Hello,

Our research group studies simple gaits and obstacle sensing. We would like a small two-legged walking robot that students can program, rewire and wear out. We need about 20 a year, for our own experiments.

It should walk forward on a flat desk or hard floor at 10 mm/s or better. Students will change the gait in code, so the legs must not be tied to one fixed step. It should notice a wall half a metre ahead, and show its state with lights at the front that a camera can pick up. It is used indoors, dry, at room temperature.

Our code runs on Uno-format controller boards (68.6 x 53.3 mm, standard hole pattern), which we supply. Their sockets and USB port must be reachable while the robot is in use. Students should also be able to add a small trial circuit without soldering.

We want one hour of walking from a charge, and recharging without opening the robot. One switch must cut power to all the drives.

Please keep it under 300 g, so that a fall from the hand does little harm. Standing, with its loose wiring, it must fit a storage box 140 x 140 mm inside and 220 mm high.

Our technician builds them alone, with a desktop filament printer and a soldering bench. There is no machine shop and no money for tooling. Parts and material should come to about 80 euros a robot, without the controller.

Regards,
The gait group

# The design

**What a step asks for**

The robot has to stand on one foot while the other moves forward, and the students must be able to change how it does that. A single motor with cranks would be cheapest, but it fixes the step. Legs with knees give the most freedom, but a bent knee has to hold the body up. At the 300 g limit, with the weight 30 mm off a knee axis, that is 2.94 N x 0.03 m = 0.09 N m all the time.

I choose two joints a leg: a hip that turns about the vertical and an ankle that rolls sideways. The ankles lean the body over one foot, the hips turn and carry the other foot forward, and the ankles roll back. No joint holds the body up against a long lever.

Standing on one foot, the ankle holds at most the weight at the sole's inner edge, 9 mm from its axis: 2.94 x 0.009 = 0.03 N m. If the whole weight comes on a foot's outer edge, 35 mm out, it is 0.10 N m for a moment. A 9 g hobby servo gives 0.18 N m at stall and about 0.06 N m steadily. The hip has to twist a sole that may skid. With friction 1 and a mean radius of about 22 mm from the hip axis, that takes 2.94 x 0.022 = 0.065 N m, slightly over the steady figure, but only during the swing. Standard servos of about 55 g would weigh 220 g for four and leave 80 g, of which the controller and the cells alone take 73. Four 9 g servos it is, which also suits the 80 euros.

**Balance and stride**

The hip axes are 39 mm apart. That spacing comes from the battery: a holder 24.5 mm wide stands between two servo cases 12.2 mm wide, with 1.15 mm free on each side. Each ankle axis lies 3.3 mm inside its hip, 16.2 mm from the middle, so the body has less far to lean.

I take 200 g at about 80 mm height and 50 g of feet at 10 mm. The centre of mass is then 66 mm up, 52 mm above the ankles. A lean of 12 degrees moves it 52 x sin 12 = 11 mm outward, to about 5 mm inside the ankle axis. The sole reaches 9 mm, so about 4 mm is left with the hips straight; what their turn and the bearings' play take has to be worked out. The right side needs 14 degrees, because the weight lies slightly to the left. The pushing ankle rolls 10 degrees further, which makes 24 of the 25 allowed.

With the hips swinging 20 degrees each way, a foot steps 2 x 39 x sin 20 = 27 mm. A full cycle takes 2 s, so the pace is 13 mm/s without slip. The hip turns 40 degrees in 0.4 s, far below the servo's 600 degrees a second.

Each foot is 44 x 60 mm, with 14.4 mm between the two. Together they are 102 mm wide, and the rest of the 140 mm box is for wires that bow out past the left foot. One foot turned inward by 30 degrees still clears the other by 3.7 mm. Both turned inward would meet, so the controller has to forbid that.

**Legs on plain servo shafts**

A bridge with a second cheek and a pivot in front would relieve the ankle servo's bearing, but it adds pieces to every leg. I use an L-shaped bracket, 14 mm wide and 3 mm thick, screwed to both servo horns. The price is that each servo's plain output bearing carries its leg alone, and its play reaches the foot.

The drop of 21 mm from hip horn to ankle axis is 3 mm of plate, a 2 mm fillet and the horn's 16 mm arm. The cheek's lower outer corner is cut away, since it would otherwise hit the foot before 25 degrees of roll.

The ankle servo lies on its side between two walls of the foot. I would like to screw its ears down, but the inner ear hole's centre is only 0.4 mm from the foot's edge, and a wider foot takes the gap from its neighbour. Tape sets the servo and hot glue holds it, also in a channel in each wall. Stall torque gives 180 N mm / 22.8 mm = 7.9 N a side, over 6 x 12 mm of glue: 0.11 MPa. Hot melt bears 1 MPa or more.

**A head that is also the chassis**

The base is a 4 mm plate that closes the head from below. The hip servos' ears lie under it. Its windows are open to the sides, so a servo slides in with its lead above the plate. A web in the middle carries two cell holders back to back. The controller pulls the weight rearward, so the cells stay amidships.

I would like the controller inside, but the room from base to roof is 66 mm and the board is 68.6 mm long; its sockets would also be shut in. A shelf behind the head would carry it further back. It stands upright against the rear wall, sockets to the rear and USB upward. A 170-point breadboard on the crown takes the trial circuits.

An ultrasonic ranger fills two bores in the face as eyes. Eight 3 mm lamps on a small etched FR4 board, soldered at the bench, form the mouth.

**Made by one person**

Six moulds at perhaps 2,000 euros each, spread over five years' hundred robots, would cost 120 euros a robot, more than the whole aim. All six structural pieces are therefore printed in PLA, which is stiff enough (a bracket's 18.5 mm plate bends 0.07 mm under 2.94 N) and is used at room temperature. Base and feet print flat and the brackets on edge. The head prints crown down; only its rounded crown and eye collars need supports. Brass inserts take the head's and the controller's screws.

**Power and wiring**

A single lithium cell would need a converter big enough for four servos. Four AAA nickel cells give 4.8 V, the least the servos are rated for, and feed them directly. They hold 0.8 Ah. In walking the servos take about 0.6 A and the controller's supply about 0.13 A, so a charge lasts 0.8 / 0.73 = 1.1 h. The controller's regulator needs more than 4.8 V, so a small step-up module feeds its jack with 7.5 V. At 4.0 V that module stops, and a second module then cuts the servos as well. A resettable fuse, a rocker switch and a charging socket sit on the base.

A breadboard contact bears 1 A and a stalled servo draws 0.7 A, so each supply strip gets two feed pins for two servos. The ankle leads rise through a slot in the base. All leads leave by one 9.5 mm hole in the left wall, which passes a servo plug 8.0 mm across its corners. A tie on a lug of the base takes the pull on the servo and supply leads.

**Building and opening it**

The charging socket, holders, switch and modules go on the base first, then hip servos, brackets, feet and cells. The head gets its ranger, mouth, controller and breadboard separately. The leads are fed through the side hole, the head closes, and two screws go in from below, between the feet. One sits 3 mm off centre, so the head fits only one way round. New cells mean cutting a tie and some tape, pulling the base's plugs, freeing its two wires from the screw terminals of the controller's power plug and undoing those two screws.

**Check against the request**

- Pace of 10 mm/s: 13 mm/s without slip; to be tested, as bare PLA soles may skid and would then need rubber, which isn't in the model yet.
- Gait free in code: met, with four independent joints.
- Wall at half a metre: within this ranger's usual 4 m, but walking turns the body 20 degrees each way, past its view of about 15, so the code must measure in mid-swing; to be tested.
- Lights at the front: fitted; visibility on camera to be tested.
- Uno board, sockets and USB reachable: met, on three of its four holes.
- Trial circuit without soldering: met, with 15 of the 17 strips behind the channel free.
- One hour: 1.1 h calculated, but not shown, as under a tenth is spare on an estimated current and aged cells hold less. Unless the current proves clearly lower, it needs AAA cells of higher capacity, as larger ones don't fit the holders; to be tested.
- Recharging closed: met, with an outside charger and the switch off. The plug must be short and slim, because a screw head on the left leg comes within 4 mm of its axis, 20 mm below the socket.
- One switch for all drives: met, as the servos' only feed runs through it, but it is under the base, so a hand has to reach below the head.
- Mass under 300 g: estimated at 250 g, but open: bought pieces make about 167 g and solid prints about 125 g, before screws and wires. The infill has to be fixed to suit; to be tested, as it depends on how densely the pieces are printed.
- Storage box: met, at about 120 x 107 x 183 mm with wires.
- Twenty a year by one technician without tooling: no mould or machine shop is needed; the hours a robot takes are to be tested.
- 80 euros: not costed; the parts list has to be priced before release. Printing, small servos, single-cheek brackets and glued ankles serve it.

The weak spots I accept are the plain servo bearings and ankle servos that must be cut out of their glue. The servo rail stays open: it loses 0.73 A x 0.4 ohm = 0.3 V in walking, and 4.5 V is under the servos' rated 4.8 V. Either their torque there proves enough, or the rail needs a converter. The code must start no more than two servos at once.

design.py (build123d, millimetres) builds the pieces and their assembly, and ends with product, the parts list, where each made piece names the folder of its shop programs. Its other words: bodies: what moves as one, the first standing still; joins: how the copies of a body hold; joints: a tree, each at 0 in the pose drawn; holds_by: the pair that keeps a setting, or hand, or load; cables: drawn only; order: each copy with the way it comes from, and how far; show: about six seconds of the product at work; in_place: wound, tied or threaded where it sits; yearly: how many are made in a year; spec: the ratings, loads, sizes and flows of such a product; drives: what moves each axis; balances: it walks, flies, swims or balances. Part 1 of 2:

FILE: design.py
"""A printed walker with two hips, two ankles and an ultrasonic ranger for eyes."""

import math

from build123d import *


PITCH = 2.54  # headers, jumpers and breadboard
PIN = 0.64  # square header pin
WIRE, FEED_WIRE = 1.0, 1.3  # one insulated wire; the 22 AWG wire that carries all four servos
PLAY = 0.2  # a printed piece round what it takes
GRIP = 0.04  # by which a spring contact is narrower than its pin
M2_CLEAR, M3_CLEAR = 2.3, 3.4
LEAD_IN = 0.4  # chamfer where a piece or a wire goes in
ON_FLOOR = (Align.CENTER, Align.CENTER, Align.MIN)

# Servo, SG90 class: z = 0 under the ears, the output on the z axis, the lead at +x
SERVO_L, SERVO_W = 22.8, 12.2
SERVO_AXIS = 6.1  # from the nearer end
SERVO_MID = SERVO_AXIS - SERVO_L / 2
SERVO_UP, SERVO_DOWN = 6.8, 15.9
EARS_L, EAR_T, EAR_PITCH, EAR_HOLE = 32.3, 2.5, 27.8, 2
EAR_HOLES = [SERVO_MID - EAR_PITCH / 2, SERVO_MID + EAR_PITCH / 2]
EAR_NUT_H, EAR_WASHER_H = 1.2, 0.5
TOWER_D, TOWER_H, GEAR_COVER_D = 11.6, 4, 5.6
TOWER_TOP = SERVO_UP + TOWER_H
SPLINE_D, SPLINE_ROOT, SPLINE_TEETH, SPLINE_H = 4.8, 4.3, 21, 3
SPLINE_TOP = TOWER_TOP + SPLINE_H
SPLINE_THREAD = 4.6  # depth of the M2 hole
LEAD_Z = 3 - SERVO_DOWN
CASE_SCREWS = [(SERVO_MID + i * (SERVO_L / 2 - 1.5), j * (SERVO_W / 2 - 1.5)) for i in (-1, 1) for j in (-1, 1)]
CASE_SCREW_L = 18
HORN_FACE = SPLINE_TOP + 1.2
HORN_T, HORN_HUB, HORN_REACH, HORN_STUB = 1.5, 7.2, 16, 5
HORN_SCREW_AT, HORN_PILOT = 12.5, 1.5

# Skeleton
HIP_X, HIP_Y = 19.5, -5
ANKLE_INSET = 3.3  # the ankle axis lies this far inside the hip axis
LEG_DROP = 21  # hip horn's face to the ankle axis
LEG_REACH = 18.5  # hip axis to the ankle horn's face
FOOT_T, TAPE_T = 8, 0.3
ANKLE_X = HIP_X - ANKLE_INSET
ANKLE_Y = HIP_Y + LEG_REACH - HORN_FACE  # plane of the ankle servo's ears
ANKLE_Z = FOOT_T + TAPE_T + SERVO_W / 2
LEG_TOP = ANKLE_Z + LEG_DROP
RIM_Z = LEG_TOP + HORN_FACE  # underside of the base
HIP_RANGE, ANKLE_RANGE = 30, 25  # the controller's limits; it also keeps the two feet from turning into each other

# Foot: the origin on the sole, under the ankle axis, in the plane of the ears
FOOT_W, FOOT_L, FOOT_CORNER, FOOT_EDGE = 44, 60, 10, 6
FOOT_INNER, FOOT_TOE = 9, 35.5
SEAT_L, SEAT_H, SEAT_T, SEAT_CORNER, SEAT_EDGE = 10, 20.5, 3.8, 3, 1.2
TAPE_W, TAPE_L, TAPE_AT = 18, 20, (7, -5)
BEAD_W, BEAD_H, BEAD_RISE = 2.8, 2.2, 10.5  # hot glue round the servo's foot and up the outer wall
GLUE_WAY_W, GLUE_WAY_T = 6, 0.8  # a channel down each wall; the glue in it takes the ankle's torque in shear

# Bracket: the origin on the hip axis, in the top face
BRACKET_W, BRACKET_T, BRACKET_NOSE, BRACKET_FILLET = 14, 3, 3.2, 2
CHEEK_BELOW, CHEEK_RELIEF = 3.6, (7, 5.5)  # the corner cut away for the rolling foot

# Head: the origin in the middle of the base's underside
HEAD_W, HEAD_D, HEAD_H = 60, 63, 72
HEAD_CORNER, CROWN_EDGE, RIM_EDGE = 8, 5.5, 4.5
RIM_LIFT = 1.3  # the wall ends this far up, before its rounding runs out to a knife edge
WALL = 2
FACE_Y = -HEAD_D / 2
EYE_PITCH, EYE_Z, EYE_BORE = 26, 46.5, 16.3
COLLAR_ROOT, COLLAR_TIP, COLLAR_H = 18.5, 17.8, 3.2
MOUTH_COUNT, MOUTH_PITCH, MOUTH_Z, MOUTH_HOLE = 8, 4, 18, 3.1
MOUTH_XS = [(k - (MOUTH_COUNT - 1) / 2) * MOUTH_PITCH for k in range(MOUTH_COUNT)]
SIDE_HOLE, SIDE_Y, SIDE_Z = 9.5, 10, 23.5
LEDGE = 1.2  # the base stops against it
RIM_LEAD, EYE_LEAD = 0.3, 0.8  # lead-ins for the base and the cans
RIB_X, RIB_T = 22.1, 1.6  # ranger and mouth board lie on two ribs
NEST_RIM = 2.6  # round the mouth board's nest
BOSS_W, BOSS_DEPTH = 8, 4.8  # for the inserts; the depth is that of the controller's bosses
INSERT_D, INSERT_L = 4, 4  # heat-set, M3
HEAD_SCREWS = [(0, -24.5), (3, 24.5)]  # from below, where a driver passes between the feet; the offset lets the head fit one way only
HEAD_SCREW_L, HEAD_SCREW_SINK = 8, 6.72  # ISO 10642 M3

# Base: the origin in the middle of its underside
BASE_T = 4
BASE_W, BASE_D = HEAD_W - 2 * (WALL + PLAY), HEAD_D - 2 * (WALL + PLAY)
WINDOW_PLAY, WINDOW_RUN = 0.5, 4
PASSAGE_W, PASSAGE_L, PASSAGE_Y = 12, 4, -18
WEB_W, WEB_T, WEB_H, WEB_PILOT = 22, 7, 44, 2.3  # carries the cell holders
GUSSET_Z = 15  # fin and lug grow out of the web from here, at 45 degrees over the hip servos
FIN_X, FIN_T, FIN_W, FIN_TOP, FIN_NEST = -15.6, 3, 20, 60, 0.8  # carries the two supply modules
LUG_X, LUG_TOP, LUG_BAR, LUG_SLOT = 17, 26.2, 2.5, (1.6, 3.2)  # the base's wires are tied to it

# Ranger HC-SR04: the origin in the middle of the board's front, the cans along +z
RANGER_W, RANGER_H, BOARD_T = 45, 20, 1.6
CAN_D, CAN_H, CAN_MOUTH, CAN_PROUD = 16, 12, 13.4, 4.5
RANGER_Y = FACE_Y - CAN_PROUD + CAN_H
RANGER_PINS = [(k - 1.5) * PITCH for k in range(4)]  # Vcc, Trig, Echo, Gnd
RANGER_HEADER_Y, RANGER_PIN_Z = -8.5, -BOARD_T - 1.5 * PITCH

# Mouth board: the lamps on its underside, resistors and socket on top
MOUTH_BOARD_W, MOUTH_BOARD_H, MOUTH_BOARD_CORNER = 47, 14, 1
LED_D, LED_H, LED_FLANGE, LED_SUNK, LED_HOLE = 3, 5.2, 3.8, 1.5, 0.9
MOUTH_BOARD_Y = FACE_Y + LED_SUNK + LED_H
LED_PADS = [(x, side * PITCH / 2) for x in MOUTH_XS for side in (-1, 1)]
PH_PITCH, PH_HOLE, PH_AT = 2, 0.75, (-19, 0.5)  # JST PH, side entry
PH_W, PH_H, PH_BACK, PH_FRONT = 5.9, 4.8, 1.35, 6.25
PH_PIN, PH_FLOOR, PH_PIN_END, PH_CRIMP, PH_PLUG_L = 0.5, 1.75, 5, 5.75, 6.5
PH_PADS = [(PH_AT[0] + side * PH_PITCH / 2, PH_AT[1]) for side in (-1, 1)]

# Controller, Arduino Uno R3 outline: the origin at the underside's corner by the barrel jack
UNO_L, UNO_W, UNO_SHORT = 68.6, 53.3, 66
UNO_HOLES, UNO_HOLE = [(14, 2.5), (66, 7.6), (66, 35.6), (15.2, 50.8)], 3.2
UNO_X, UNO_TOP, SPACER_H = 25, 78, 2  # its corner on the head
UNO_SCREWS = [(UNO_X - y, UNO_TOP - x) for x, y in UNO_HOLES[:3]]  # the fourth hole lies beyond the flat of the wall
SOCKET_H = 8.5
POWER_ROW, DIGITAL_ROW = 2.54, 50.8
UNO_STRIPS = [  # first pin, row, names
    (27.94, POWER_ROW, "NC IOREF RESET 3V3 5V GND1 GND2 VIN"),
    (50.8, POWER_ROW, "A0 A1 A2 A3 A4 A5"),
    (18.8, DIGITAL_ROW, "SCL SDA AREF GND3 D13 D12 D11 D10 D9 D8"),
    (45.72, DIGITAL_ROW, "D7 D6 D5 D4 D3 D2 D1 D0"),
]
UNO_PINS = {name: (x + k * PITCH, y) for x, y, names in UNO_STRIPS for k, name in enumerate(names.split())}
JACK_Y, JACK_Z, JACK_FRONT, JACK_L, JACK_DEEP = 7.6, BOARD_T + 6.5, -1.8, 12.8, 9

# Barrel plug 5.5 x 2.1 with screw terminals: the origin in the jack's mouth, the body along +z
BARREL_D, BARREL_BORE, BARREL_BARE, BARREL_ROOT = 5.5, 2.1, 4.5, 6
GRIP_H, GRIP_RIBS, SHELL_H, SHELL_W, SHELL_T = 13, 5, 11, 14, 10
TERMINAL_Z, TERMINAL_H, TERMINAL_T, TERMINAL_PITCH = BARREL_BARE + GRIP_H + SHELL_H, 8, 7.6, 5
CLAMP_Z, CLAMP_W = TERMINAL_Z + 3.5, 3

# Breadboard, 170 points: the origin in the middle of its adhesive back
BREAD_L, BREAD_W, BREAD_H = 46, 35, 9.5
BREAD_AT = (1, -8)
BREAD_COLUMNS, BREAD_ROWS = 17, "abcde  fghij"
CONTACT_DEPTH, CONTACT_ENTRY, CONTACT_W = 6.5, 1.2, 1.6  # spring contacts in breadboard and sockets

# Jumper ends, Dupont type
HOUSING_L, HOUSING_T, PIN_L, SLEEVE_L = 14, 2.5, 6, 5
HOUSING_LIP, CRIMP_Z = 0.8, 7.5  # a contact lies between these; its wire ends on it
HEADER_H, HEADER_TAIL = 2.5, 3  # 2 x 2 pin header at the end of a feed wire
CAP_D, CAP_H, CAP_LEAN, CAP_LEG = 6.3, 11, 30, 3

# Supply: two holders of two AAA cells, back to back, a fuse, a charging socket, a rocker switch and two modules
HOLDER_L, HOLDER_W, HOLDER_H, HOLDER_FLOOR = 52, 24.5, 12, 1.5
CELL_D, CELL_L, CELL_PITCH, CELL_BAY = 10.3, 44.3, 11.5, 10.9  # IEC 61951 HR03
HOLDER_HOLES = [(-12, -CELL_PITCH / 2), (12, CELL_PITCH / 2)]
HOLDER_HOLE, HOLDER_SCREW_D, HOLDER_SCREW_L = 3.2, 3, 8
HOLDER_Z = BASE_T + HOLDER_L / 2
CELL_Z = HOLDER_FLOOR + CELL_BAY / 2 - 0.1
CELL_NOSE = HOLDER_L / 2 - 2.6  # where a cell's plus pole meets its contact
SWITCH_AT, SWITCH_CUT, SWITCH_PANEL = (-18.3, 22), (13.5, 8.5), 1.4
SWITCH_RIM, SWITCH_DEPTH, SWITCH_TAB_L, SWITCH_TABS, SWITCH_TILT = (15, 10.5, 1.5), 10.5, 6, (0, 5), 11
TAB_T, TAB_W, TAB_LAP = 0.8, 2.8, 3
FUSE_D, FUSE_T, FUSE_PITCH, FUSE_LEG, FUSE_WIRE = 8.9, 3, 5.1, 7, 0.5
MODULE_T, MODULE_HOLE = 1, 1.1
STEP_UP_L, STEP_UP_W, STEP_UP_Z = 15.3, 12.7, 51
STEP_UP_PADS = {name: ((PITCH - STEP_UP_L) / 2, (2 - k) * PITCH) for k, name in enumerate(("VOUT", "GND", "VIN", "EN", "PG"))}
CUT_OFF_L, CUT_OFF_Z = 15.2, 34.5
CUT_OFF_PADS = {name: (i * PITCH / 2, j * PITCH / 2) for name, i, j in (("VIN1", -5, -3), ("VIN2", -5, -1), ("GND1", -5, 1), ("GND2", -5, 3), ("VOUT", 5, -3), ("GND3", 5, 3), ("ON", 0, 5))}
CHARGE_AT, CHARGE_NECK, CHARGE_FLATS, CHARGE_L = (18, 22), 8, 7.3, 12  # panel socket for a 3.5 x 1.35 barrel plug, M8 x 0.75
CHARGE_FLANGE, CHARGE_FLANGE_H, CHARGE_MOUTH, CHARGE_PIN, CHARGE_DEEP = 10.2, 1.5, 3.9, 1.3, 9
CHARGE_NUT, CHARGE_NUT_H, CHARGE_PANEL = 10, 2, 2  # the nut is run back from this panel to the base's thickness
CHARGE_TAG, CHARGE_TAG_PITCH = (1.6, 0.3, 5), 2.6

# Harness
TIE_BUNDLE, TIE_W, TIE_T, TIE_HEAD = 6.5, 2.5, 1, (3.6, 5, 4.7)
ANCHOR_BUNDLE = 4.6  # the base's 15 wires, drawn against the lug
WRAP_L, WRAP_T, WRAP_WALL, WRAP_WAY = 19, 3.6, 0.8, 4  # insulating tape wound flat and tight round wires
LEAD_WRAP_W, LEADS_IN_WRAP, SPLICE_WRAP_W, SPLICES_IN_WRAP = 21, 6, 16, 5


# ---------------------------------------------------------------- printed pieces


def nest(floor, length, width, depth):
    """The room that centres a board: its floor has the board's size, and its sides open at 45 degrees as a lead-in."""
    with BuildPart(mode=Mode.PRIVATE) as room:
        with BuildSketch(floor):
            Rectangle(length + 2 * PLAY, width + 2 * PLAY)
        with BuildSketch(floor.offset(depth)):
            Rectangle(length + 2 * (PLAY + depth), width + 2 * (PLAY + depth))
        loft()
    return room.part


def make_head():
    inner_w, inner_d, inner_r, roof = HEAD_W - 2 * WALL, HEAD_D - 2 * WALL, HEAD_CORNER - WALL, HEAD_H - WALL
    face, back = Plane.XZ.offset(HEAD_D / 2), Plane.XZ.offset(-HEAD_D / 2)
    eyes = [(-EYE_PITCH / 2, EYE_Z), (EYE_PITCH / 2, EYE_Z)]
    with BuildPart() as room:  # the inside
        with BuildSketch(Plane.XY.offset(BASE_T + 0.5)):
            RectangleRounded(inner_w, inner_d, inner_r)
        extrude(amount=roof - BASE_T - 0.5)
        fillet(room.edges().group_by(Axis.Z)[-1], CROWN_EDGE - WALL)
        chamfer(room.edges().group_by(Axis.Z)[0], LEDGE)  # leaves the ledge
        extrude(room.faces().sort_by(Axis.Z)[0], amount=0.5)
        with BuildSketch():
            RectangleRounded(inner_w, inner_d, inner_r)
        extrude(amount=BASE_T)
        with BuildSketch(Plane.XY.offset(RIM_LIFT)):  # lead-in at the rim
            RectangleRounded(inner_w + 2 * RIM_LEAD, inner_d + 2 * RIM_LEAD, inner_r + RIM_LEAD)
        extrude(amount=RIM_LEAD, taper=45)
        with Locations(face.offset(-WALL)), Locations(*eyes):  # lead-ins at the eyes
            Cone(EYE_BORE / 2 + EYE_LEAD, EYE_BORE / 2, EYE_LEAD, align=ON_FLOOR)
        step, low = EYE_Z - RANGER_H / 2, MOUTH_Z - MOUTH_BOARD_H / 2
        for x in (-RIB_X, RIB_X):  # ribs
            with BuildSketch(Plane.YZ.offset(x)):
                Polygon((FACE_Y, low), (MOUTH_BOARD_Y, low), (MOUTH_BOARD_Y, step), (RANGER_Y, step), (RANGER_Y, HEAD_H), (FACE_Y, HEAD_H), align=None)
            extrude(amount=RIB_T / 2, both=True, mode=Mode.SUBTRACT)
        brow, reach, high = MOUTH_BOARD_Y + BOARD_T, MOUTH_BOARD_Y + BOARD_T - FACE_Y, low + MOUTH_BOARD_H + NEST_RIM
        for side in (-1, 1):  # corner blocks, with a nest for the mouth board's ends
            with BuildSketch(Plane.YZ.offset(side * (RIB_X - RIB_T / 2))):
                Polygon((FACE_Y, low - NEST_RIM), (brow, low - NEST_RIM), (brow, high), (FACE_Y, high + reach), align=None)
            extrude(amount=side * HEAD_CORNER, mode=Mode.SUBTRACT)
        add(nest(Plane((0, MOUTH_BOARD_Y, MOUTH_Z), (1, 0, 0), (0, 1, 0)), MOUTH_BOARD_W, MOUTH_BOARD_H, BOARD_T))
        for x, y in HEAD_SCREWS:  # bosses that stand on the base and slope up to the wall
            root, tip, nose = math.copysign(HEAD_D / 2, y), y - math.copysign(BOSS_W / 2, y), BASE_T + INSERT_L - (BOSS_W - INSERT_D) / 2
            with BuildSketch(Plane.YZ.offset(x)):
                Polygon((root, BASE_T), (tip, BASE_T), (tip, nose), (root, nose + abs(root - tip)), align=None)
            extrude(amount=BOSS_W / 2, both=True, mode=Mode.SUBTRACT)
        with Locations(*[(x, y, BASE_T) for x, y in HEAD_SCREWS]):
            Cylinder(INSERT_D / 2, INSERT_L + INSERT_D + 1, align=ON_FLOOR)
        root, tip = HEAD_D / 2, HEAD_D / 2 - BOSS_DEPTH
        for x, z in UNO_SCREWS:  # bosses that slope up to the wall
            with BuildSketch(Plane.YZ.offset(x)):
                Polygon((root, z - BOSS_W / 2), (tip, z - BOSS_W / 2), (tip, z + BOSS_W / 2), (root, z + BOSS_W / 2 + BOSS_DEPTH), align=None)
            extrude(amount=BOSS_W / 2, both=True, mode=Mode.SUBTRACT)
    with BuildPart() as head:
        with BuildSketch():
            RectangleRounded(HEAD_W, HEAD_D, HEAD_CORNER)
        extrude(amount=HEAD_H)
        fillet(head.edges().group_by(Axis.Z)[-1], CROWN_EDGE)
        fillet(head.edges().group_by(Axis.Z)[0], RIM_EDGE)
        split(bisect_by=Plane.XY.offset(RIM_LIFT))
        add(room.part, mode=Mode.SUBTRACT)
        with Locations(face), Locations(*eyes):
            Cone(COLLAR_ROOT / 2, COLLAR_TIP / 2, COLLAR_H, align=ON_FLOOR)
        with BuildSketch(face.offset(COLLAR_H)):
            with Locations(*eyes):
                Circle(EYE_BORE / 2)
        extrude(amount=-COLLAR_H - WALL, mode=Mode.SUBTRACT)
        with BuildSketch(face):
            with Locations(*[(x, MOUTH_Z) for x in MOUTH_XS]):
                Circle(MOUTH_HOLE / 2)
        extrude(amount=-WALL, mode=Mode.SUBTRACT)
        with BuildSketch(Plane.YZ.offset(HEAD_W / 2)):
            with Locations((SIDE_Y, SIDE_Z)):
                Circle(SIDE_HOLE / 2)
        extrude(amount=-WALL, mode=Mode.SUBTRACT)
        chamfer(head.edges(Select.LAST).filter_by(GeomType.CIRCLE), LEAD_IN)
        with BuildSketch(back):
            with Locations(*UNO_SCREWS):
                Circle(INSERT_D / 2)
        extrude(amount=BOSS_DEPTH, mode=Mode.SUBTRACT)
    return head.part


def on_fin(z):
    """The floor of a module's nest in the fin."""
    return Plane((FIN_X + FIN_NEST, 0, z), (0, -1, 0), (-1, 0, 0))


def make_base():
    with BuildPart() as base:
        with BuildSketch():
            RectangleRounded(BASE_W, BASE_D, HEAD_CORNER - WALL - PLAY)
        extrude(amount=BASE_T)
        with BuildSketch():  # the windows are open to the sides, so that a servo slides in with its lead above the plate
            for side in (-1, 1):
                with Locations((side * (HIP_X + WINDOW_RUN / 2), HIP_Y - SERVO_MID)):
                    Rectangle(SERVO_W + WINDOW_PLAY + WINDOW_RUN, SERVO_L + WINDOW_PLAY)
            with Locations((0, PASSAGE_Y)):
                SlotOverall(PASSAGE_W, PASSAGE_L)
        extrude(amount=BASE_T, mode=Mode.SUBTRACT)
        chamfer(base.edges().filter_by(Plane.XY), LEAD_IN)
        with BuildSketch():
            with Locations(*[(side * HIP_X, HIP_Y - x) for side in (-1, 1) for x in EAR_HOLES]):
                Circle(M2_CLEAR / 2)
            with Locations(SWITCH_AT):
                Rectangle(*SWITCH_CUT)
        extrude(amount=BASE_T, mode=Mode.SUBTRACT)
        with BuildSketch():  # two flats keep the charging socket from turning
            with Locations(CHARGE_AT):
                Circle(CHARGE_NECK / 2 + PLAY)
                Rectangle(2 * CHARGE_NECK, CHARGE_FLATS + 2 * PLAY, mode=Mode.INTERSECT)
        extrude(amount=BASE_T, mode=Mode.SUBTRACT)
        with Locations(*[Location((x, y, 0), (180, 0, 0)) for x, y in HEAD_SCREWS]):
            CounterSinkHole(M3_CLEAR / 2, HEAD_SCREW_SINK / 2, BASE_T, counter_sink_angle=90)
        with Locations((*SWITCH_AT, SWITCH_PANEL)):  # thinned for the switch's snap wedges
            Box(SWITCH_CUT[0] + 2.4, SWITCH_CUT[1] - 2, BASE_T, align=ON_FLOOR, mode=Mode.SUBTRACT)
        edge, top = WEB_W / 2, BASE_T + WEB_H
        lug_low, fin_low = GUSSET_Z + LUG_X - edge, GUSSET_Z - FIN_X - edge
        with BuildSketch(Plane.XZ):  # the web, with the lug on its left and the fin's root on its right
            lug = [(edge, GUSSET_Z), (LUG_X, lug_low), (LUG_X, LUG_TOP), (edge, LUG_TOP)]
            Polygon((-edge, BASE_T), (edge, BASE_T), *lug, (edge, top - 3), (edge - 3, top), (FIN_X, top), (FIN_X, fin_low), (-edge, GUSSET_Z), align=None)
            with Locations(*[(side * y, HOLDER_Z - x) for x, y in HOLDER_HOLES for side in (-1, 1)]):
                Circle(WEB_PILOT / 2, mode=Mode.SUBTRACT)
        extrude(amount=WEB_T / 2, both=True)
        with Locations((LUG_X - LUG_BAR - LUG_SLOT[0] / 2, 0, GUSSET_Z)):  # for the tie
            Box(*LUG_SLOT, LUG_TOP, align=ON_FLOOR, mode=Mode.SUBTRACT)
        with BuildSketch(Plane.YZ.offset(FIN_X)):  # the fin
            Polygon((0, fin_low), (WEB_T / 2, fin_low), (FIN_W / 2, fin_low + (FIN_W - WEB_T) / 2), (FIN_W / 2, FIN_TOP), (0, FIN_TOP), align=None)
            mirror(about=Plane.YZ)
        extrude(amount=FIN_T, dir=(1, 0, 0))
        add(nest(on_fin(STEP_UP_Z), STEP_UP_L, STEP_UP_W, FIN_NEST), mode=Mode.SUBTRACT)
        add(nest(on_fin(CUT_OFF_Z), CUT_OFF_L, CUT_OFF_L, FIN_NEST), mode=Mode.SUBTRACT)
    return base.part


def make_left_bracket():
    back, low = LEG_REACH + BRACKET_T, -LEG_DROP - CHEEK_BELOW
    with BuildPart() as bracket:
        with BuildSketch(Plane.YZ) as profile:
            Polygon((-BRACKET_NOSE, 0), (-BRACKET_NOSE, -BRACKET_T), (LEG_REACH, -BRACKET_T), (LEG_REACH, low), (back, low), (back, 0), align=None)
            fillet(profile.vertices().sort_by_distance((LEG_REACH, -BRACKET_T))[0], BRACKET_FILLET)
        extrude(amount=BRACKET_W / 2, both=True)
        with BuildSketch(Plane.XZ.offset(-back)):
            edge = BRACKET_W / 2
            Polygon((edge - CHEEK_RELIEF[0], low), (edge, low), (edge, low + CHEEK_RELIEF[1]), align=None)
            with Locations((-ANKLE_INSET, -LEG_DROP), (-ANKLE_INSET, HORN_SCREW_AT - LEG_DROP)):  # ankle horn's screws
                Circle(M2_CLEAR / 2)
        extrude(amount=BRACKET_T, mode=Mode.SUBTRACT)
        with Locations((0, 0), (0, HORN_SCREW_AT)):  # hip horn's screws
            Hole(M2_CLEAR / 2, BRACKET_T)
    return bracket.part


def make_right_bracket():
    with BuildPart() as bracket:
        add(make_left_bracket())
        mirror(about=Plane.YZ, mode=Mode.REPLACE)
    return bracket.part


def seat_wall(face, way, thick):
    """A wall beside the servo: its inner face at x = face, growing the given way; the servo's ear lies behind it."""
    with BuildPart() as wall:
        with BuildSketch(Plane.YZ.offset(face)) as side:
            Rectangle(SEAT_L, SEAT_H, align=(Align.MAX, Align.MIN))
            fillet(side.vertices().group_by(Axis.Y)[-1], SEAT_CORNER)
        extrude(amount=way * thick)
        inner, outer = wall.faces().filter_by(Axis.X).sort_by(Axis.X)[::way]
        fillet([e for e in outer.edges() if e.center().Z > 0.1], SEAT_EDGE)
        chamfer([e for e in inner.edges() if e.center().Z > 0.1], 0.4)  # lead-in
        with Locations((face, -SEAT_L / 2, FOOT_T)):
            Box(2 * GLUE_WAY_T, GLUE_WAY_W, SEAT_H, align=ON_FLOOR, mode=Mode.SUBTRACT)
    return wall.part


def make_left_foot():
    inner, outer = -SERVO_AXIS - PLAY, SERVO_L - SERVO_AXIS + PLAY
    walls = [seat_wall(inner, -1, FOOT_INNER + inner), seat_wall(outer, 1, SEAT_T)]
    with BuildPart() as foot:
        with BuildSketch():
            with Locations((FOOT_W / 2 - FOOT_INNER, FOOT_L / 2 - FOOT_TOE)):
                RectangleRounded(FOOT_W, FOOT_L, FOOT_CORNER)
        extrude(amount=FOOT_T)
        fillet(foot.edges().group_by(Axis.Z)[-1], FOOT_EDGE)
        add(walls)
    return foot.part


def make_right_foot():
    with BuildPart() as foot:
        add(make_left_foot())
        mirror(about=Plane.YZ, mode=Mode.REPLACE)
    return foot.part


def make_left_glue_bead():
    """Hot glue as it sets, in the foot's coordinates."""
    foot, inner, outer = make_left_foot(), -SERVO_AXIS, SERVO_L - SERVO_AXIS
    with BuildPart() as glue:
        with BuildSketch(Plane.XY.offset(FOOT_T - BEAD_W)) as plan:  # round the bottom cover, from wall to wall
            left, right, front = inner - BEAD_H, outer + BEAD_W, -SERVO_DOWN - BEAD_W
            Polygon((left, front), (right, front), (right, 2 - SEAT_L), (left, 2 - SEAT_L), align=None)
            fillet(plan.vertices().group_by(Axis.Y)[0], BEAD_W + 1)
        extrude(amount=BEAD_W + BEAD_H)
        fillet(glue.edges().group_by(Axis.Z)[-1].sort_by(Axis.Y)[:-1], BEAD_H - 0.2)
        for z, long, wide in ((FOOT_T, SERVO_DOWN - SEAT_L + 1.5, BEAD_W + 0.5), (FOOT_T + BEAD_RISE, 1.2, 1.5)):  # up the outer wall
            with BuildSketch(Plane.XY.offset(z)):
                with Locations((outer, -SEAT_L)):
                    Ellipse(wide, long)
        loft()
        with BuildSketch(Plane.XY.offset(-1)):  # none stays in the seat
            Polygon((inner, -SERVO_DOWN), (outer, -SERVO_DOWN), (outer, 0), (inner, 0), align=None)
        extrude(amount=2 * SEAT_H, mode=Mode.SUBTRACT)
        for face, way in ((inner, -1), (outer, 1)):  # in the walls' channels
            with Locations((face + way * (PLAY + GLUE_WAY_T) / 2, -SEAT_L / 2, FOOT_T)):
                Box(PLAY + GLUE_WAY_T, GLUE_WAY_W, SEAT_H - FOOT_T - 0.5, align=ON_FLOOR)
            with Locations((face + way * PLAY / 2, -SEAT_L / 2 - 1, FOOT_T)):
                Box(PLAY, GLUE_WAY_W, BEAD_H - 0.2, align=ON_FLOOR)
        add(foot, mode=Mode.SUBTRACT)
    return glue.part


def make_right_glue_bead():
    with BuildPart() as glue:
        add(make_left_glue_bead())
        mirror(about=Plane.YZ, mode=Mode.REPLACE)
    return glue.part


def make_mouth_board():
    with BuildPart() as board:
        with BuildSketch():
            RectangleRounded(MOUTH_BOARD_W, MOUTH_BOARD_H, MOUTH_BOARD_CORNER)
            with Locations(*LED_PADS):
                Circle(LED_HOLE / 2, mode=Mode.SUBTRACT)
            with Locations(*PH_PADS):
                Circle(PH_HOLE / 2, mode=Mode.SUBTRACT)
        extrude(amount=BOARD_T)
    return board.part


# ---------------------------------------------------------------- servo


def spline_outline():
    step = 180 / SPLINE_TEETH
    radii = [(SPLINE_ROOT if k % 2 else SPLINE_D) / 2 for k in range(2 * SPLINE_TEETH)]
    return [(r * math.cos(math.radians(k * step)), r * math.sin(math.radians(k * step))) for k, r in enumerate(radii)]


def make_servo_case():
    with BuildPart() as case:
        with BuildSketch(Plane.XY.offset(-SERVO_DOWN)):
            with Locations((SERVO_MID, 0)):
                RectangleRounded(SERVO_L, SERVO_W, 0.6)
        extrude(amount=SERVO_DOWN + SERVO_UP)
        for z in (-1, LEAD_Z + 1.5):  # seams of the gear cap and the bottom cover
            with BuildSketch(Plane.XY.offset(z)):
                with Locations((SERVO_MID, 0)):
                    Rectangle(SERVO_L + 1, SERVO_W + 1)
                    RectangleRounded(SERVO_L - 0.4, SERVO_W - 0.4, 0.4, mode=Mode.SUBTRACT)
            extrude(amount=0.25, mode=Mode.SUBTRACT)
        with BuildSketch():  # slotted ears
            with Locations((SERVO_MID, 0)):
                RectangleRounded(EARS_L, SERVO_W, 0.6)
                with GridLocations(EARS_L, 0, 2, 1):
                    Rectangle(EARS_L - EAR_PITCH, 1.1, mode=Mode.SUBTRACT)
            with Locations(*[(x, 0) for x in EAR_HOLES]):
                Circle(EAR_HOLE / 2, mode=Mode.SUBTRACT)
        extrude(amount=EAR_T)
        with BuildSketch(Plane.XY.offset(SERVO_UP)):
            Circle(TOWER_D / 2)
            with Locations((-TOWER_D / 2 - 0.3, 0)):
                Circle(GEAR_COVER_D / 2)
        extrude(amount=TOWER_H)
        with Locations((0, 0, TOWER_TOP)):
            Hole(SPLINE_D / 2 + 0.05, TOWER_H)  # the output's plain bearing
        with Locations((SERVO_AXIS, 0, LEAD_Z)):
            Box(2, 3 * WIRE + 0.6, WIRE + 0.6, mode=Mode.SUBTRACT)  # the lead comes out here
        with Locations(*[(x, y, -SERVO_DOWN) for x, y in CASE_SCREWS]):
            Cylinder(1.05, 0.9, align=ON_FLOOR, mode=Mode.SUBTRACT)
            Cylinder(0.5, CASE_SCREW_L + 1, align=ON_FLOOR, mode=Mode.SUBTRACT)
    return case.part


def make_servo_case_screws():
    with BuildPart() as screws:
        with Locations(*[(x, y, 0.1 - SERVO_DOWN) for x, y in CASE_SCREWS]):
            Cylinder(0.95, 0.8, align=ON_FLOOR)
            Cylinder(0.5, CASE_SCREW_L, align=ON_FLOOR)
            Box(1.3, 0.3, 0.7, mode=Mode.SUBTRACT)
            Box(0.3, 1.3, 0.7, mode=Mode.SUBTRACT)
    return screws.part


def make_servo_output():
    with BuildPart() as output:
        with Locations((0, 0, SERVO_UP)):
            Cylinder(SPLINE_D / 2, TOWER_H + 0.4, align=ON_FLOOR)
        with BuildSketch(Plane.XY.offset(SPLINE_TOP)):
            Polygon(*spline_outline(), align=None)
        extrude(amount=0.4 - SPLINE_H)
        with Locations((0, 0, SPLINE_TOP)):
            Hole(1, SPLINE_THREAD)
    return output.part


def make_servo_horn():
    """The two-arm horn that comes with the servo, one arm cut to a stub and the other's last hole drilled out."""
    low = TOWER_TOP + 0.5
    with BuildPart() as horn:
        with Locations((0, 0, low)):
            Cylinder(HORN_HUB / 2, HORN_FACE - low, align=ON_FLOOR)
        with BuildSketch(Plane.XY.offset(HORN_FACE)):
            tip = 2 - HORN_REACH
            Polygon((HORN_STUB, 2.4), (0, 2.8), (tip, 2), (tip, -2), (0, -2.8), (HORN_STUB, -2.4), align=None)
            with Locations((tip, 0)):
                Circle(2)
            with Locations(*[(2.2 * k - HORN_SCREW_AT, 0) for k in (1, 2, 3)]):
                Circle(0.5, mode=Mode.SUBTRACT)
            with Locations((-HORN_SCREW_AT, 0)):
                Circle(HORN_PILOT / 2, mode=Mode.SUBTRACT)
        extrude(amount=-HORN_T)
        with BuildSketch(Plane.XY.offset(SPLINE_TOP)):
            Polygon(*spline_outline(), align=None)
        extrude(amount=-SPLINE_H, mode=Mode.SUBTRACT)
        with Locations((0, 0, HORN_FACE)):
            Hole(M2_CLEAR / 2)
    return horn.part


def make_tape_pad():
    with BuildPart() as pad:
        Box(TAPE_W, TAPE_L, TAPE_T, align=ON_FLOOR)
    return pad.part


# ---------------------------------------------------------------- ranger and mouth


def make_ranger_board():
    with BuildPart() as board:
        with BuildSketch():
            Rectangle(RANGER_W, RANGER_H)
            with GridLocations(RANGER_W - 4, RANGER_H - 3.4, 2, 2):
                Circle(0.9, mode=Mode.SUBTRACT)
            with Locations(*[(x, RANGER_HEADER_Y) for x in RANGER_PINS]):
                Rectangle(PIN, PIN, mode=Mode.SUBTRACT)
        extrude(amount=-BOARD_T)
    return board.part


def make_ranger_cans():
    with BuildPart() as cans:
        with GridLocations(EYE_PITCH, 0, 2, 1):
            Cylinder(CAN_D / 2, CAN_H, align=ON_FLOOR)
        fillet(cans.edges().group_by(Axis.Z)[-1], 0.5)
        with Locations((0, 0, CAN_H)), GridLocations(EYE_PITCH, 0, 2, 1):
            Hole(CAN_MOUTH / 2, 2)
        with BuildSketch():  # crystal
            with Locations((0, 7)):
                SlotOverall(10, 4)
        extrude(amount=3.5)
        with Locations(*[(x, RANGER_HEADER_Y, RANGER_PIN_Z) for x in RANGER_PINS]):  # angled pins
            Box(PIN, PIN, 1 - RANGER_PIN_Z, align=ON_FLOOR)
            with Locations((0, PIN / 2, 0)):
                Box(PIN, PIN_L + 2, PIN, align=(Align.CENTER, Align.MAX, Align.CENTER))
    return cans.part


def make_ranger_meshes():
    """The black parts: wire mesh in each can, chips and header bar on the back."""
    with BuildPart() as meshes:
        with Locations((0, 0, CAN_H - 2)), GridLocations(EYE_PITCH, 0, 2, 1):
            Cylinder(CAN_MOUTH / 2, 1.7, align=ON_FLOOR)
        with BuildSketch(Plane.XY.offset(CAN_H)):
            cells = [(i * 1.3, j * 1.3) for i in range(-4, 5) for j in range(-4, 5) if math.hypot(i, j) < 4.5]
            with GridLocations(EYE_PITCH, 0, 2, 1), Locations(*cells):
                Rectangle(0.9, 0.9)
        extrude(amount=-1, mode=Mode.SUBTRACT)
        with BuildSketch(Plane.XY.offset(-BOARD_T)):
            with GridLocations(15, 0, 3, 1):
                Rectangle(4, 9)
        extrude(amount=-1.5)
        with BuildSketch(Plane.XY.offset(-BOARD_T)):
            with Locations((0, RANGER_HEADER_Y)):
                Rectangle(4 * PITCH, PITCH)
                with GridLocations(PITCH, 0, 4, 1):
                    Rectangle(PIN, PIN, mode=Mode.SUBTRACT)
        extrude(amount=-PITCH)
    return meshes.part


def make_mouth_led():
    with BuildPart() as led:
        Cylinder(LED_D / 2, LED_H, align=ON_FLOOR)
        fillet(led.edges().group_by(Axis.Z)[-1], LED_D / 2 - 0.1)
        Cylinder(LED_FLANGE / 2, 1, align=ON_FLOOR)
        with BuildSketch():
            with GridLocations(0, PITCH, 1, 2):
                Rectangle(0.5, 0.5)
        extrude(amount=-BOARD_T - 1)
    return led.part


def make_mouth_socket_pins():
    with BuildPart() as pins:
        with Locations((0, 0, PH_H / 2)), GridLocations(PH_PITCH, 0, 2, 1):
            Box(PH_PIN, PH_PIN, PH_H / 2 + BOARD_T + 1, align=(Align.CENTER, Align.CENTER, Align.MAX))
            with Locations((0, -PH_PIN / 2)):
                Box(PH_PIN, PH_PIN_END + PH_PIN / 2, PH_PIN, align=(Align.CENTER, Align.MIN, Align.CENTER))
    return pins.part


def make_mouth_socket():
    """JST PH, two poles, side entry: the origin between its pins on the board, the mouth toward +y."""
    pins = make_mouth_socket_pins()
    with BuildPart() as socket:
        with Locations((0, (PH_FRONT - PH_BACK) / 2)):
            Box(PH_W, PH_FRONT + PH_BACK, PH_H, align=ON_FLOOR)
        with Locations((0, PH_FRONT, PH_H / 2)):
            Box(PH_W - 1, 2 * (PH_FRONT - PH_FLOOR), PH_H - 1.2, mode=Mode.SUBTRACT)
        with Locations((0, PH_FRONT, PH_H)):
            Box(1.6, 7, 2, mode=Mode.SUBTRACT)  # keyway
        add(pins, mode=Mode.SUBTRACT)
    return socket.part


def make_mouth_plug():
    with BuildPart() as plug:
        with Locations((0, PH_FLOOR + PH_PLUG_L / 2, PH_H / 2)):
            Box(PH_W - 1 + GRIP, PH_PLUG_L, PH_H - 1.2)
            with GridLocations(PH_PITCH, 0, 2, 1):
                Box(WIRE + 0.2, PH_PLUG_L, WIRE + 0.2, mode=Mode.SUBTRACT)
        with Locations((0, PH_FRONT - 0.5, PH_H - 0.4)):
            Box(1.4, 5, 0.6)  # key
    return plug.part


def make_mouth_plug_contacts():
    ahead = (Align.CENTER, Align.MIN, Align.CENTER)
    with BuildPart() as springs:
        with Locations((0, PH_FLOOR, PH_H / 2)), GridLocations(PH_PITCH, 0, 2, 1):
            Box(WIRE + 0.2, PH_CRIMP - PH_FLOOR, WIRE + 0.2, align=ahead)
            Box(PH_PIN - GRIP, PH_PIN_END + 0.3 - PH_FLOOR, PH_PIN - GRIP, align=ahead, mode=Mode.SUBTRACT)
    return springs.part


# ---------------------------------------------------------------- controller and breadboard


def contacts(top, places):
    """The room that header pins take in spring contacts, each with its wider entry."""
    with BuildPart(mode=Mode.PRIVATE) as contact:
        with BuildSketch(Plane.XZ):
            Polygon((0, 0), (0, -CONTACT_DEPTH), (PIN / 2, -CONTACT_DEPTH), (PIN / 2, -CONTACT_ENTRY), (0.6, -CONTACT_ENTRY), (0.6, 0), align=None)
        revolve(axis=Axis.Z)
    return [Pos(x, y, top) * contact.part for x, y in places]


def socket_contacts():
    with BuildPart(mode=Mode.PRIVATE) as forks:
        with Locations(*[(x, y, BOARD_T) for x, y in UNO_PINS.values()]):
            Box(CONTACT_W, CONTACT_W, SOCKET_H - CONTACT_ENTRY, align=ON_FLOOR)
    return forks.part


def make_controller_board():
    with BuildPart() as board:
        with BuildSketch():
            Polygon((0, 0), (UNO_SHORT, 0), (UNO_SHORT, 2.5), (UNO_L, 5.1), (UNO_L, 37.9), (UNO_SHORT, 40.4), (UNO_SHORT, 51.8), (64.5, UNO_W), (0, UNO_W), align=None)
            with Locations(*UNO_HOLES):
                Circle(UNO_HOLE / 2, mode=Mode.SUBTRACT)
        extrude(amount=BOARD_T)
    return board.part


def make_controller_sockets():
    """The black parts: socket strips, barrel jack and chips."""
    with BuildPart() as sockets:
        for x, y, names in UNO_STRIPS:
            count = len(names.split())
            with Locations((x + (count - 1) * PITCH / 2, y, BOARD_T)):
                Box(count * PITCH, HOUSING_T, SOCKET_H, align=ON_FLOOR)
        add(socket_contacts(), mode=Mode.SUBTRACT)
        add(contacts(BOARD_T + SOCKET_H, UNO_PINS.values()), mode=Mode.SUBTRACT)
        mouth = Plane.YZ.offset(JACK_FRONT)
        with BuildSketch(mouth):
            with Locations((JACK_Y, BOARD_T + 5.5)):
                Rectangle(9, 11)
        extrude(amount=3.5)
        with BuildSketch(mouth):
            with Locations((JACK_Y, JACK_Z)):
                Circle(4.2)
                Rectangle(8.4, JACK_Z - BOARD_T, align=(Align.CENTER, Align.MAX))
        extrude(amount=JACK_L)
        with BuildSketch(mouth):
            with Locations((JACK_Y, JACK_Z)):
                Circle(BARREL_D / 2)
        extrude(amount=JACK_DEEP, mode=Mode.SUBTRACT)
        chips = [(46.3, 16.4, 35.6, 10, 4), (46.3, 16.4, 35, 6.6, 7.5), (20, 34.5, 5, 5, 1), (7.5, 17.5, 3.6, 6.5, 1.6), (63.6, 27.9, 5, 7.6, 2.5), (18, 46, 7.6, 5, 2.5), (21.5, 3.4, 4.4, 2.6, 2)]
        for x, y, length, width, height in chips:  # processor in its socket, USB bridge, regulator, two programming headers, diode
            with Locations((x, y, BOARD_T)):
                Box(length, width, height, align=ON_FLOOR)
    return sockets.part


def make_controller_metal():
    """USB B socket, crystal, capacitors, reset button, programming pins, socket contacts and the jack's pin."""
    with BuildPart() as metal:
        with Locations((1.8, 38.1, BOARD_T)):
            Box(16.2, 12, 10.8, align=ON_FLOOR)
        with BuildSketch(Plane.YZ.offset(-6.3)):
            with Locations((38.1, BOARD_T + 5.6)):
                Rectangle(8.5, 7.8)
                Rectangle(5.6, 3.2, mode=Mode.SUBTRACT)
        extrude(amount=8.5, mode=Mode.SUBTRACT)
        with BuildSketch(Plane.XY.offset(BOARD_T)):
            with Locations((18.5, 26)):
                SlotOverall(11, 4.6)
            with Locations((6, 49.5)):
                Rectangle(6, 6)
        extrude(amount=3.5)
        with Locations((17.8, 9.5, BOARD_T), (24.8, 9.5, BOARD_T)):
            Cylinder(3.15, 5.6, align=ON_FLOOR)
        for x, y, along, across in ((63.6, 27.9, 2, 3), (18, 46, 3, 2)):
            with Locations((x, y, BOARD_T + 2.5)), GridLocations(PITCH, PITCH, along, across):
                Box(PIN, PIN, PIN_L, align=ON_FLOOR)
        with BuildSketch():
            with Locations(*UNO_PINS.values()):
                Rectangle(PIN, PIN)
        extrude(amount=-1.2)  # solder tails
        add(socket_contacts())
        add(contacts(BOARD_T + SOCKET_H, UNO_PINS.values()), mode=Mode.SUBTRACT)
        with BuildSketch(Plane.YZ.offset(JACK_FRONT)):
            with Locations((JACK_Y, JACK_Z)):
                Circle(BARREL_BORE / 2)
        extrude(amount=JACK_DEEP)
    return metal.part


def make_spacer():
    with BuildPart() as spacer:
        Cylinder(3, SPACER_H, align=ON_FLOOR)
        Hole(UNO_HOLE / 2)
    return spacer.part


def bread_hole(name):
    """A hole of the breadboard, such as "c14", in its own plane."""
    return ((int(name[1:]) - (BREAD_COLUMNS + 1) / 2) * PITCH, (BREAD_ROWS.index(name[0]) - (len(BREAD_ROWS) - 1) / 2) * PITCH)


def bread_contacts():
    return contacts(BREAD_H, [bread_hole(f"{row}{column + 1}") for row in BREAD_ROWS.replace(" ", "") for column in range(BREAD_COLUMNS)])


def bread_strips():
    """One metal strip under each five holes."""
    with BuildPart(mode=Mode.PRIVATE) as strips:
        with Locations((0, 0, CONTACT_ENTRY)), GridLocations(PITCH, 7 * PITCH, BREAD_COLUMNS, 2):
            Box(CONTACT_W, 4 * PITCH + CONTACT_W, BREAD_H - 2 * CONTACT_ENTRY, align=ON_FLOOR)
    return strips.part


def make_breadboard():
    with BuildPart() as bread:
        with BuildSketch():
            RectangleRounded(BREAD_L, BREAD_W, 0.5)
        extrude(amount=BREAD_H)
        with Locations((0, 0, BREAD_H)):
            Box(BREAD_L - 4, 2.6, 5, mode=Mode.SUBTRACT)  # channel between the two fields
        with Locations((0, -BREAD_W / 2), (-BREAD_L / 2, 0)):  # sockets and tongues that link breadboards
            Box(2.6, 2.6, 5.4, align=ON_FLOOR, mode=Mode.SUBTRACT)
        with Locations((0, BREAD_W / 2), (BREAD_L / 2, 0)):
            Box(2.4, 2.4, 5.2, align=ON_FLOOR)
        add(bread_strips(), mode=Mode.SUBTRACT)
        add(bread_contacts(), mode=Mode.SUBTRACT)
    return bread.part


def make_breadboard_strips():
    with BuildPart() as strips:
        add(bread_strips())
        add(bread_contacts(), mode=Mode.SUBTRACT)
    return strips.part


def make_power_plug_body():
    with BuildPart() as body:
        with BuildSketch(Plane.XY.offset(BARREL_BARE)):
            RectangleRounded(8, 8.4, 3.6)
        with BuildSketch(Plane.XY.offset(BARREL_BARE + GRIP_H)):
            RectangleRounded(SHELL_T, SHELL_W, 3.6)
        loft()
        for k in range(GRIP_RIBS):  # grooves between the ribs of the grip
            share = (k + 0.7) / (GRIP_RIBS + 0.4)
            with BuildSketch(Plane.XY.offset(BARREL_BARE + share * GRIP_H)):
                Rectangle(2 * SHELL_W, 2 * SHELL_W)
                RectangleRounded(7 + share * (SHELL_T - 8), 7.4 + share * (SHELL_W - 8.4), 3.1, mode=Mode.SUBTRACT)
            extrude(amount=0.8, mode=Mode.SUBTRACT)
        with BuildSketch(Plane.XY.offset(BARREL_BARE + GRIP_H)):
            RectangleRounded(SHELL_T, SHELL_W, 2)
        extrude(amount=SHELL_H)
        chamfer(body.edges().group_by(Axis.Z)[-1], 1.2)
        with Locations((0, 0, BARREL_BARE)):
            Cylinder(BARREL_D / 2, BARREL_ROOT, align=ON_FLOOR, mode=Mode.SUBTRACT)
    return body.part


def make_power_plug_barrel():
    """The metal parts: the barrel, and a clamp with its screw for each pole."""
    with BuildPart() as barrel:
        with BuildSketch(Plane.XY.offset(-JACK_DEEP)):
            Circle(BARREL_D / 2)
            Circle(BARREL_BORE / 2, mode=Mode.SUBTRACT)
        extrude(amount=JACK_DEEP + BARREL_BARE + BARREL_ROOT)
        chamfer(barrel.edges().group_by(Axis.Z)[0].sort_by(SortBy.RADIUS)[-1], 0.4)
        with Locations((0, 0, CLAMP_Z)), GridLocations(0, TERMINAL_PITCH, 1, 2):
            Box(CLAMP_W, CLAMP_W, CLAMP_W)
            with Locations(Location((0, 0, 0), (0, -90, 0))):
                Cylinder(CLAMP_W / 2 - 0.2, TERMINAL_T / 2 - 0.4, align=ON_FLOOR)
            with Locations((0.4 - TERMINAL_T / 2, 0)):
                Box(1.2, CLAMP_W, 0.5, mode=Mode.SUBTRACT)  # slot
    return barrel.part


def make_power_plug_terminal():
    with BuildPart() as terminal:
        with Locations((0, 0, TERMINAL_Z)):
            Box(TERMINAL_T, 2 * TERMINAL_PITCH, TERMINAL_H, align=ON_FLOOR)
        with Locations((0, 0, CLAMP_Z - CLAMP_W / 2)), GridLocations(0, TERMINAL_PITCH, 1, 2):
            Box(CLAMP_W, CLAMP_W, TERMINAL_H, align=ON_FLOOR, mode=Mode.SUBTRACT)  # wire entries
        with BuildSketch(Plane.YZ):
            with Locations((0, CLAMP_Z)), GridLocations(TERMINAL_PITCH, 0, 2, 1):
                Circle(CLAMP_W / 2 - 0.1)
        extrude(amount=-TERMINAL_T / 2, mode=Mode.SUBTRACT)  # for the clamp screws
    return terminal.part


def make_capacitor():
    """The origin between its legs, in the breadboard's top; the can is bent over toward -y."""
    lean = Plane(Location((0, 0, CAP_LEG), (CAP_LEAN, 0, 0)))
    with BuildPart() as capacitor:
        with Locations(lean):
            Cylinder(CAP_D / 2, CAP_H, align=ON_FLOOR)
        fillet(capacitor.edges().filter_by(GeomType.CIRCLE), 0.5)
        with BuildSketch(Plane.XY.offset(-PIN_L)):
            with GridLocations(PITCH, 0, 2, 1):
                Circle(PIN / 2)
        extrude(amount=PIN_L + CAP_LEG + 1)
    return capacitor.part


# ---------------------------------------------------------------- plugs and harness


def dupont_housing(ways):
    """A crimp housing: the origin in its mating face, the wires leave at +z."""
    with BuildPart() as housing:
        Box(ways * PITCH - 0.04, HOUSING_T, HOUSING_L, align=ON_FLOOR)
        with GridLocations(PITCH, 0, ways, 1):
            Box(0.9, 0.9, HOUSING_LIP, align=ON_FLOOR, mode=Mode.SUBTRACT)
            with Locations((0, 0, HOUSING_LIP)):
                Box(CONTACT_W, CONTACT_W, HOUSING_L, align=ON_FLOOR, mode=Mode.SUBTRACT)
            with Locations((0, -HOUSING_T / 2, 5)):
                Box(1.2, 1, 3, mode=Mode.SUBTRACT)  # latch window
    return housing.part


def dupont_contacts(ways, male):
    with BuildPart() as crimps:
        with GridLocations(PITCH, 0, ways, 1):
            with Locations((0, 0, HOUSING_LIP)):
                Box(CONTACT_W, CONTACT_W, CRIMP_Z - HOUSING_LIP, align=ON_FLOOR)
            if male:
                with Locations((0, 0, -PIN_L)):
                    Cylinder(PIN / 2, PIN_L + HOUSING_LIP, align=ON_FLOOR)
            else:
                Box(PIN - GRIP, PIN - GRIP, CONTACT_DEPTH, align=ON_FLOOR, mode=Mode.SUBTRACT)
    return crimps.part


def make_jumper_housing():
    return dupont_housing(1)


def make_jumper_pin():
    return dupont_contacts(1, male=True)


def make_jumper_plug():
    return dupont_housing(3)


def make_jumper_plug_pins():
    return dupont_contacts(3, male=True)


def make_servo_plug():
    return dupont_housing(3)


def make_servo_plug_contacts():
    return dupont_contacts(3, male=False)


def make_ranger_plug():
    return dupont_housing(4)


def make_ranger_plug_contacts():
    return dupont_contacts(4, male=False)


def make_feed_plug_pins():
    """Four header pins whose tails are soldered together round the end of the feed wire."""
    with BuildPart() as pins:
        with Locations((0, 0, -PIN_L)), GridLocations(PITCH, PITCH, 2, 2):
            Cylinder(PIN / 2, PIN_L + HEADER_H, align=ON_FLOOR)
        with Locations((0, 0, HEADER_H)):
            Box(PITCH + 1, PITCH + 1, HEADER_TAIL, align=ON_FLOOR)
    return pins.part


def make_feed_plug():
    """The header's bar, and the shrink sleeve over the joint."""
    pins, side = make_feed_plug_pins(), 2 * PITCH - 0.04
    with BuildPart() as plug:
        with BuildSketch():
            RectangleRounded(side, side, 0.8)
        extrude(amount=HEADER_H + HEADER_TAIL + 1)
        extrude(plug.faces().sort_by(Axis.Z)[-1], amount=HOUSING_L - HEADER_H - HEADER_TAIL - 1, taper=5)
        with Locations((0, 0, HEADER_H)):
            Cylinder(FEED_WIRE / 2 + 0.1, HOUSING_L, align=ON_FLOOR, mode=Mode.SUBTRACT)
        add(pins, mode=Mode.SUBTRACT)
    return plug.part


def make_wire_sleeve():
    with BuildPart() as sleeve:
        Cylinder(1.1, SLEEVE_L, align=ON_FLOOR)
        Hole(PIN / 2)
    return sleeve.part


def make_wire_pin():
    with BuildPart() as pin:
        with Locations((0, 0, -PIN_L)):
            Cylinder(PIN / 2, PIN_L + SLEEVE_L, align=ON_FLOOR)
    return pin.part


def tape_wrap(width, wires_at):
    """Tape laid round the wires and stuck to itself beside them."""
    with BuildPart() as wrap:
        with BuildSketch():
            SlotOverall(width, WRAP_T)
            with Locations((wires_at, 0)):
                SlotOverall(WRAP_WAY, WRAP_T - 2 * WRAP_WALL, mode=Mode.SUBTRACT)
        extrude(amount=WRAP_L / 2, both=True)
    return wrap.part


def make_lead_wrap():
    return tape_wrap(LEAD_WRAP_W, LEADS_IN_WRAP)


def make_splice_wrap():
    return tape_wrap(SPLICE_WRAP_W, SPLICES_IN_WRAP)


def make_cable_tie():
    with BuildPart() as tie:
        Cylinder(TIE_BUNDLE / 2 + TIE_T, TIE_W)
        with Locations(((TIE_BUNDLE + TIE_HEAD[0]) / 2, 0)):
            Box(*TIE_HEAD)  # ratchet head
        Hole(TIE_BUNDLE / 2)
    return tie.part

def make_anchor_tie():
    """Drawn tight round the lug's bar and the wires beside it, in the base's coordinates."""
    back, front = LUG_X - LUG_BAR, LUG_X + ANCHOR_BUNDLE
    loop = [(back, GUSSET_Z + back - WEB_W / 2 - 0.1), (front, LUG_TOP - ANCHOR_BUNDLE - 0.3), (front, LUG_TOP), (back, LUG_TOP)]
    with BuildPart() as tie:
        with BuildSketch(Plane.XZ):
            Polygon(*loop, align=None)
            offset(amount=TIE_T)
            with Locations((LUG_X + ANCHOR_BUNDLE / 2, LUG_TOP + TIE_HEAD[0] / 2)):
                Rectangle(TIE_HEAD[1], TIE_HEAD[0])  # ratchet head
            Polygon(*loop, align=None, mode=Mode.SUBTRACT)
        extrude(amount=TIE_W / 2, both=True)
    return tie.part


# ---------------------------------------------------------------- supply


def make_holder_tray():
    with BuildPart() as tray:
        with BuildSketch():
            RectangleRounded(HOLDER_L, HOLDER_W, 1)
        extrude(amount=HOLDER_H)
        with Locations((0, 0, HOLDER_FLOOR)):
            Box(HOLDER_L - 3, CELL_PITCH + CELL_BAY, HOLDER_H, align=ON_FLOOR, mode=Mode.SUBTRACT)
            Box(HOLDER_L - 3, CELL_PITCH - CELL_BAY, CELL_BAY / 2, align=ON_FLOOR)  # rib between the cells
        with BuildSketch(Plane.YZ):  # lips that close over the cells
            side = (CELL_PITCH + CELL_BAY) / 2
            Polygon((side, CELL_Z + 1.4), (side, HOLDER_H), (side - 0.8, CELL_Z + 3.1), align=None)
            mirror(about=Plane.YZ)
        extrude(amount=HOLDER_L / 2 - 5, both=True)
        with Locations((0, 0, HOLDER_H)):
            Box(HOLDER_L / 2, 2 * HOLDER_W, 10, mode=Mode.SUBTRACT)  # room for fingers
        with Locations(*[(x, y, HOLDER_FLOOR) for x, y in HOLDER_HOLES]):
            CounterSinkHole(HOLDER_HOLE / 2, HOLDER_SCREW_D, counter_sink_angle=90)
    return tray.part


def make_holder_contacts():
    wall = HOLDER_L / 2 - 1.5
    rise = wall - 0.2 - (CELL_L - CELL_NOSE)  # the conical spring, drawn with its end 0.3 into the cell
    coil = Helix(pitch=rise / 3, height=rise, radius=3.1, cone_angle=-22)
    with BuildPart() as spring:
        with BuildSketch(Plane(coil @ 0, z_dir=coil % 0)):
            Circle(0.3)
        sweep(path=coil, is_frenet=True)
    with BuildPart() as strips:
        with Locations((0, 0, CELL_Z)), GridLocations(2 * wall - 0.4, CELL_PITCH, 2, 2):
            Box(0.4, 8, 7)
        for way in (-1, 1):
            with Locations(Location((way * wall, way * CELL_PITCH / 2, CELL_Z), (0, -90 * way, 0))):
                Cylinder(1.6, wall - CELL_NOSE, align=ON_FLOOR)
            with Locations(Location((-way * (wall - 0.2), way * CELL_PITCH / 2, CELL_Z), (0, 90 * way, 0))):
                add(spring.part)
    return strips.part


def make_cell():
    with BuildPart() as cell:
        Cylinder(CELL_D / 2, CELL_L - 1.2, align=ON_FLOOR)
        chamfer(cell.edges().filter_by(GeomType.CIRCLE), 0.4)
        Cylinder(1.85, CELL_L, align=ON_FLOOR)
    return cell.part


def make_switch_housing():
    length, width = SWITCH_CUT
    with BuildPart() as housing:
        with BuildSketch():
            RectangleRounded(*SWITCH_RIM[:2], 1)
        extrude(amount=SWITCH_RIM[2])
        chamfer(housing.faces().sort_by(Axis.Z)[-1].edges(), 0.5)
        with Locations((0, 0, -SWITCH_DEPTH)):
            Box(length - 0.3, width - 0.3, SWITCH_DEPTH, align=ON_FLOOR)
        with BuildSketch(Plane.XZ):  # snap wedges
            end = length / 2 - 0.2
            Polygon((end, -SWITCH_PANEL + 0.1), (end + 0.75, -SWITCH_PANEL - 0.2), (end, -6.8), align=None)
            mirror(about=Plane.YZ)
        extrude(amount=1.9, both=True)
        with Locations((0, 0, -4)):  # well for the rocker
            Box(length - 2.3, width - 1.7, SWITCH_DEPTH, align=ON_FLOOR, mode=Mode.SUBTRACT)
        with Locations(Location((0, 0, SWITCH_RIM[2] / 2), (90, 0, 0))):
            Cylinder(0.65, width - 0.8, mode=Mode.SUBTRACT)
        with Locations(*[(x, 0, -SWITCH_DEPTH - SWITCH_TAB_L) for x in SWITCH_TABS]):
            Box(TAB_T, TAB_W, SWITCH_TAB_L, align=ON_FLOOR)
    return housing.part


def make_switch_rocker():
    r, top = SWITCH_CUT[0] / 2 - 1.3, SWITCH_RIM[2] / 2 + 0.3
    ends = top + r * math.tan(math.radians(SWITCH_TILT))
    tipped = Plane(Location((0, 0, SWITCH_RIM[2] / 2), (0, -SWITCH_TILT, 0)) * Location(Plane.XZ))
    with BuildPart() as rocker:
        with BuildSketch(tipped):
            Circle(r)
            Polygon((0, top), (-r, ends), (-r, -2), (r, -2), (r, ends), align=None, mode=Mode.INTERSECT)
        extrude(amount=SWITCH_CUT[1] / 2 - 1, both=True)
        with Locations(tipped):
            Cylinder(0.6, SWITCH_CUT[1] - 0.9)
    return rocker.part


def make_fuse():
    """The origin at the end of the leg that is soldered to the switch; the other leg lies toward -y."""
    with BuildPart() as fuse:
        with BuildSketch(Plane.YZ):
            with Locations((-FUSE_PITCH / 2, FUSE_LEG + FUSE_D / 2 - 1)):
                Circle(FUSE_D / 2)
        extrude(amount=FUSE_T / 2, both=True)
        fillet(fuse.edges().filter_by(GeomType.CIRCLE), 1)
        with Locations((0, 0), (0, -FUSE_PITCH)):
            Cylinder(FUSE_WIRE / 2, FUSE_LEG + 1, align=ON_FLOOR)
    return fuse.part


def supply_module(length, width, pads, parts):
    """A bought board with its solder holes; parts are x, y, length, width and height."""
    with BuildPart() as module:
        Box(length, width, MODULE_T, align=ON_FLOOR)
        with Locations(*pads.values()):
            Hole(MODULE_HOLE / 2)
        for x, y, *size in parts:
            with Locations((x, y, MODULE_T)):
                Box(*size, align=ON_FLOOR)
    return module.part


def make_step_up():
    inductor, chip, trimmers = (-1.5, 2.5, 4, 4, 2), (-1.5, -2.5, 3, 2.5, 1), [(4.8, y, 4, 4.8, 4.5) for y in (-3, 3)]  # output and cut-off
    return supply_module(STEP_UP_L, STEP_UP_W, STEP_UP_PADS, [inductor, chip, *trimmers])


def make_cut_off():
    transistors, slider = [(x, 0.5, 3, 3, 1) for x in (-2, 2)], (0, -5.5, 6.7, 2.6, 1.4)  # the slider stays at off, so that the ON pad rules
    return supply_module(CUT_OFF_L, CUT_OFF_L, CUT_OFF_PADS, [*transistors, slider])


def make_charge_socket_body():
    """The origin in the panel's front; the plug enters from +z."""
    with BuildPart() as body:
        with BuildSketch():
            Circle(CHARGE_NECK / 2)
            Rectangle(CHARGE_NECK + 1, CHARGE_FLATS, mode=Mode.INTERSECT)
        extrude(amount=-CHARGE_L)
        Cylinder(CHARGE_FLANGE / 2, CHARGE_FLANGE_H, align=ON_FLOOR)
        chamfer(body.edges().group_by(Axis.Z)[-1], 0.5)
        with Locations((0, 0, CHARGE_FLANGE_H)):
            Hole(CHARGE_MOUTH / 2, CHARGE_DEEP)
    return body.part
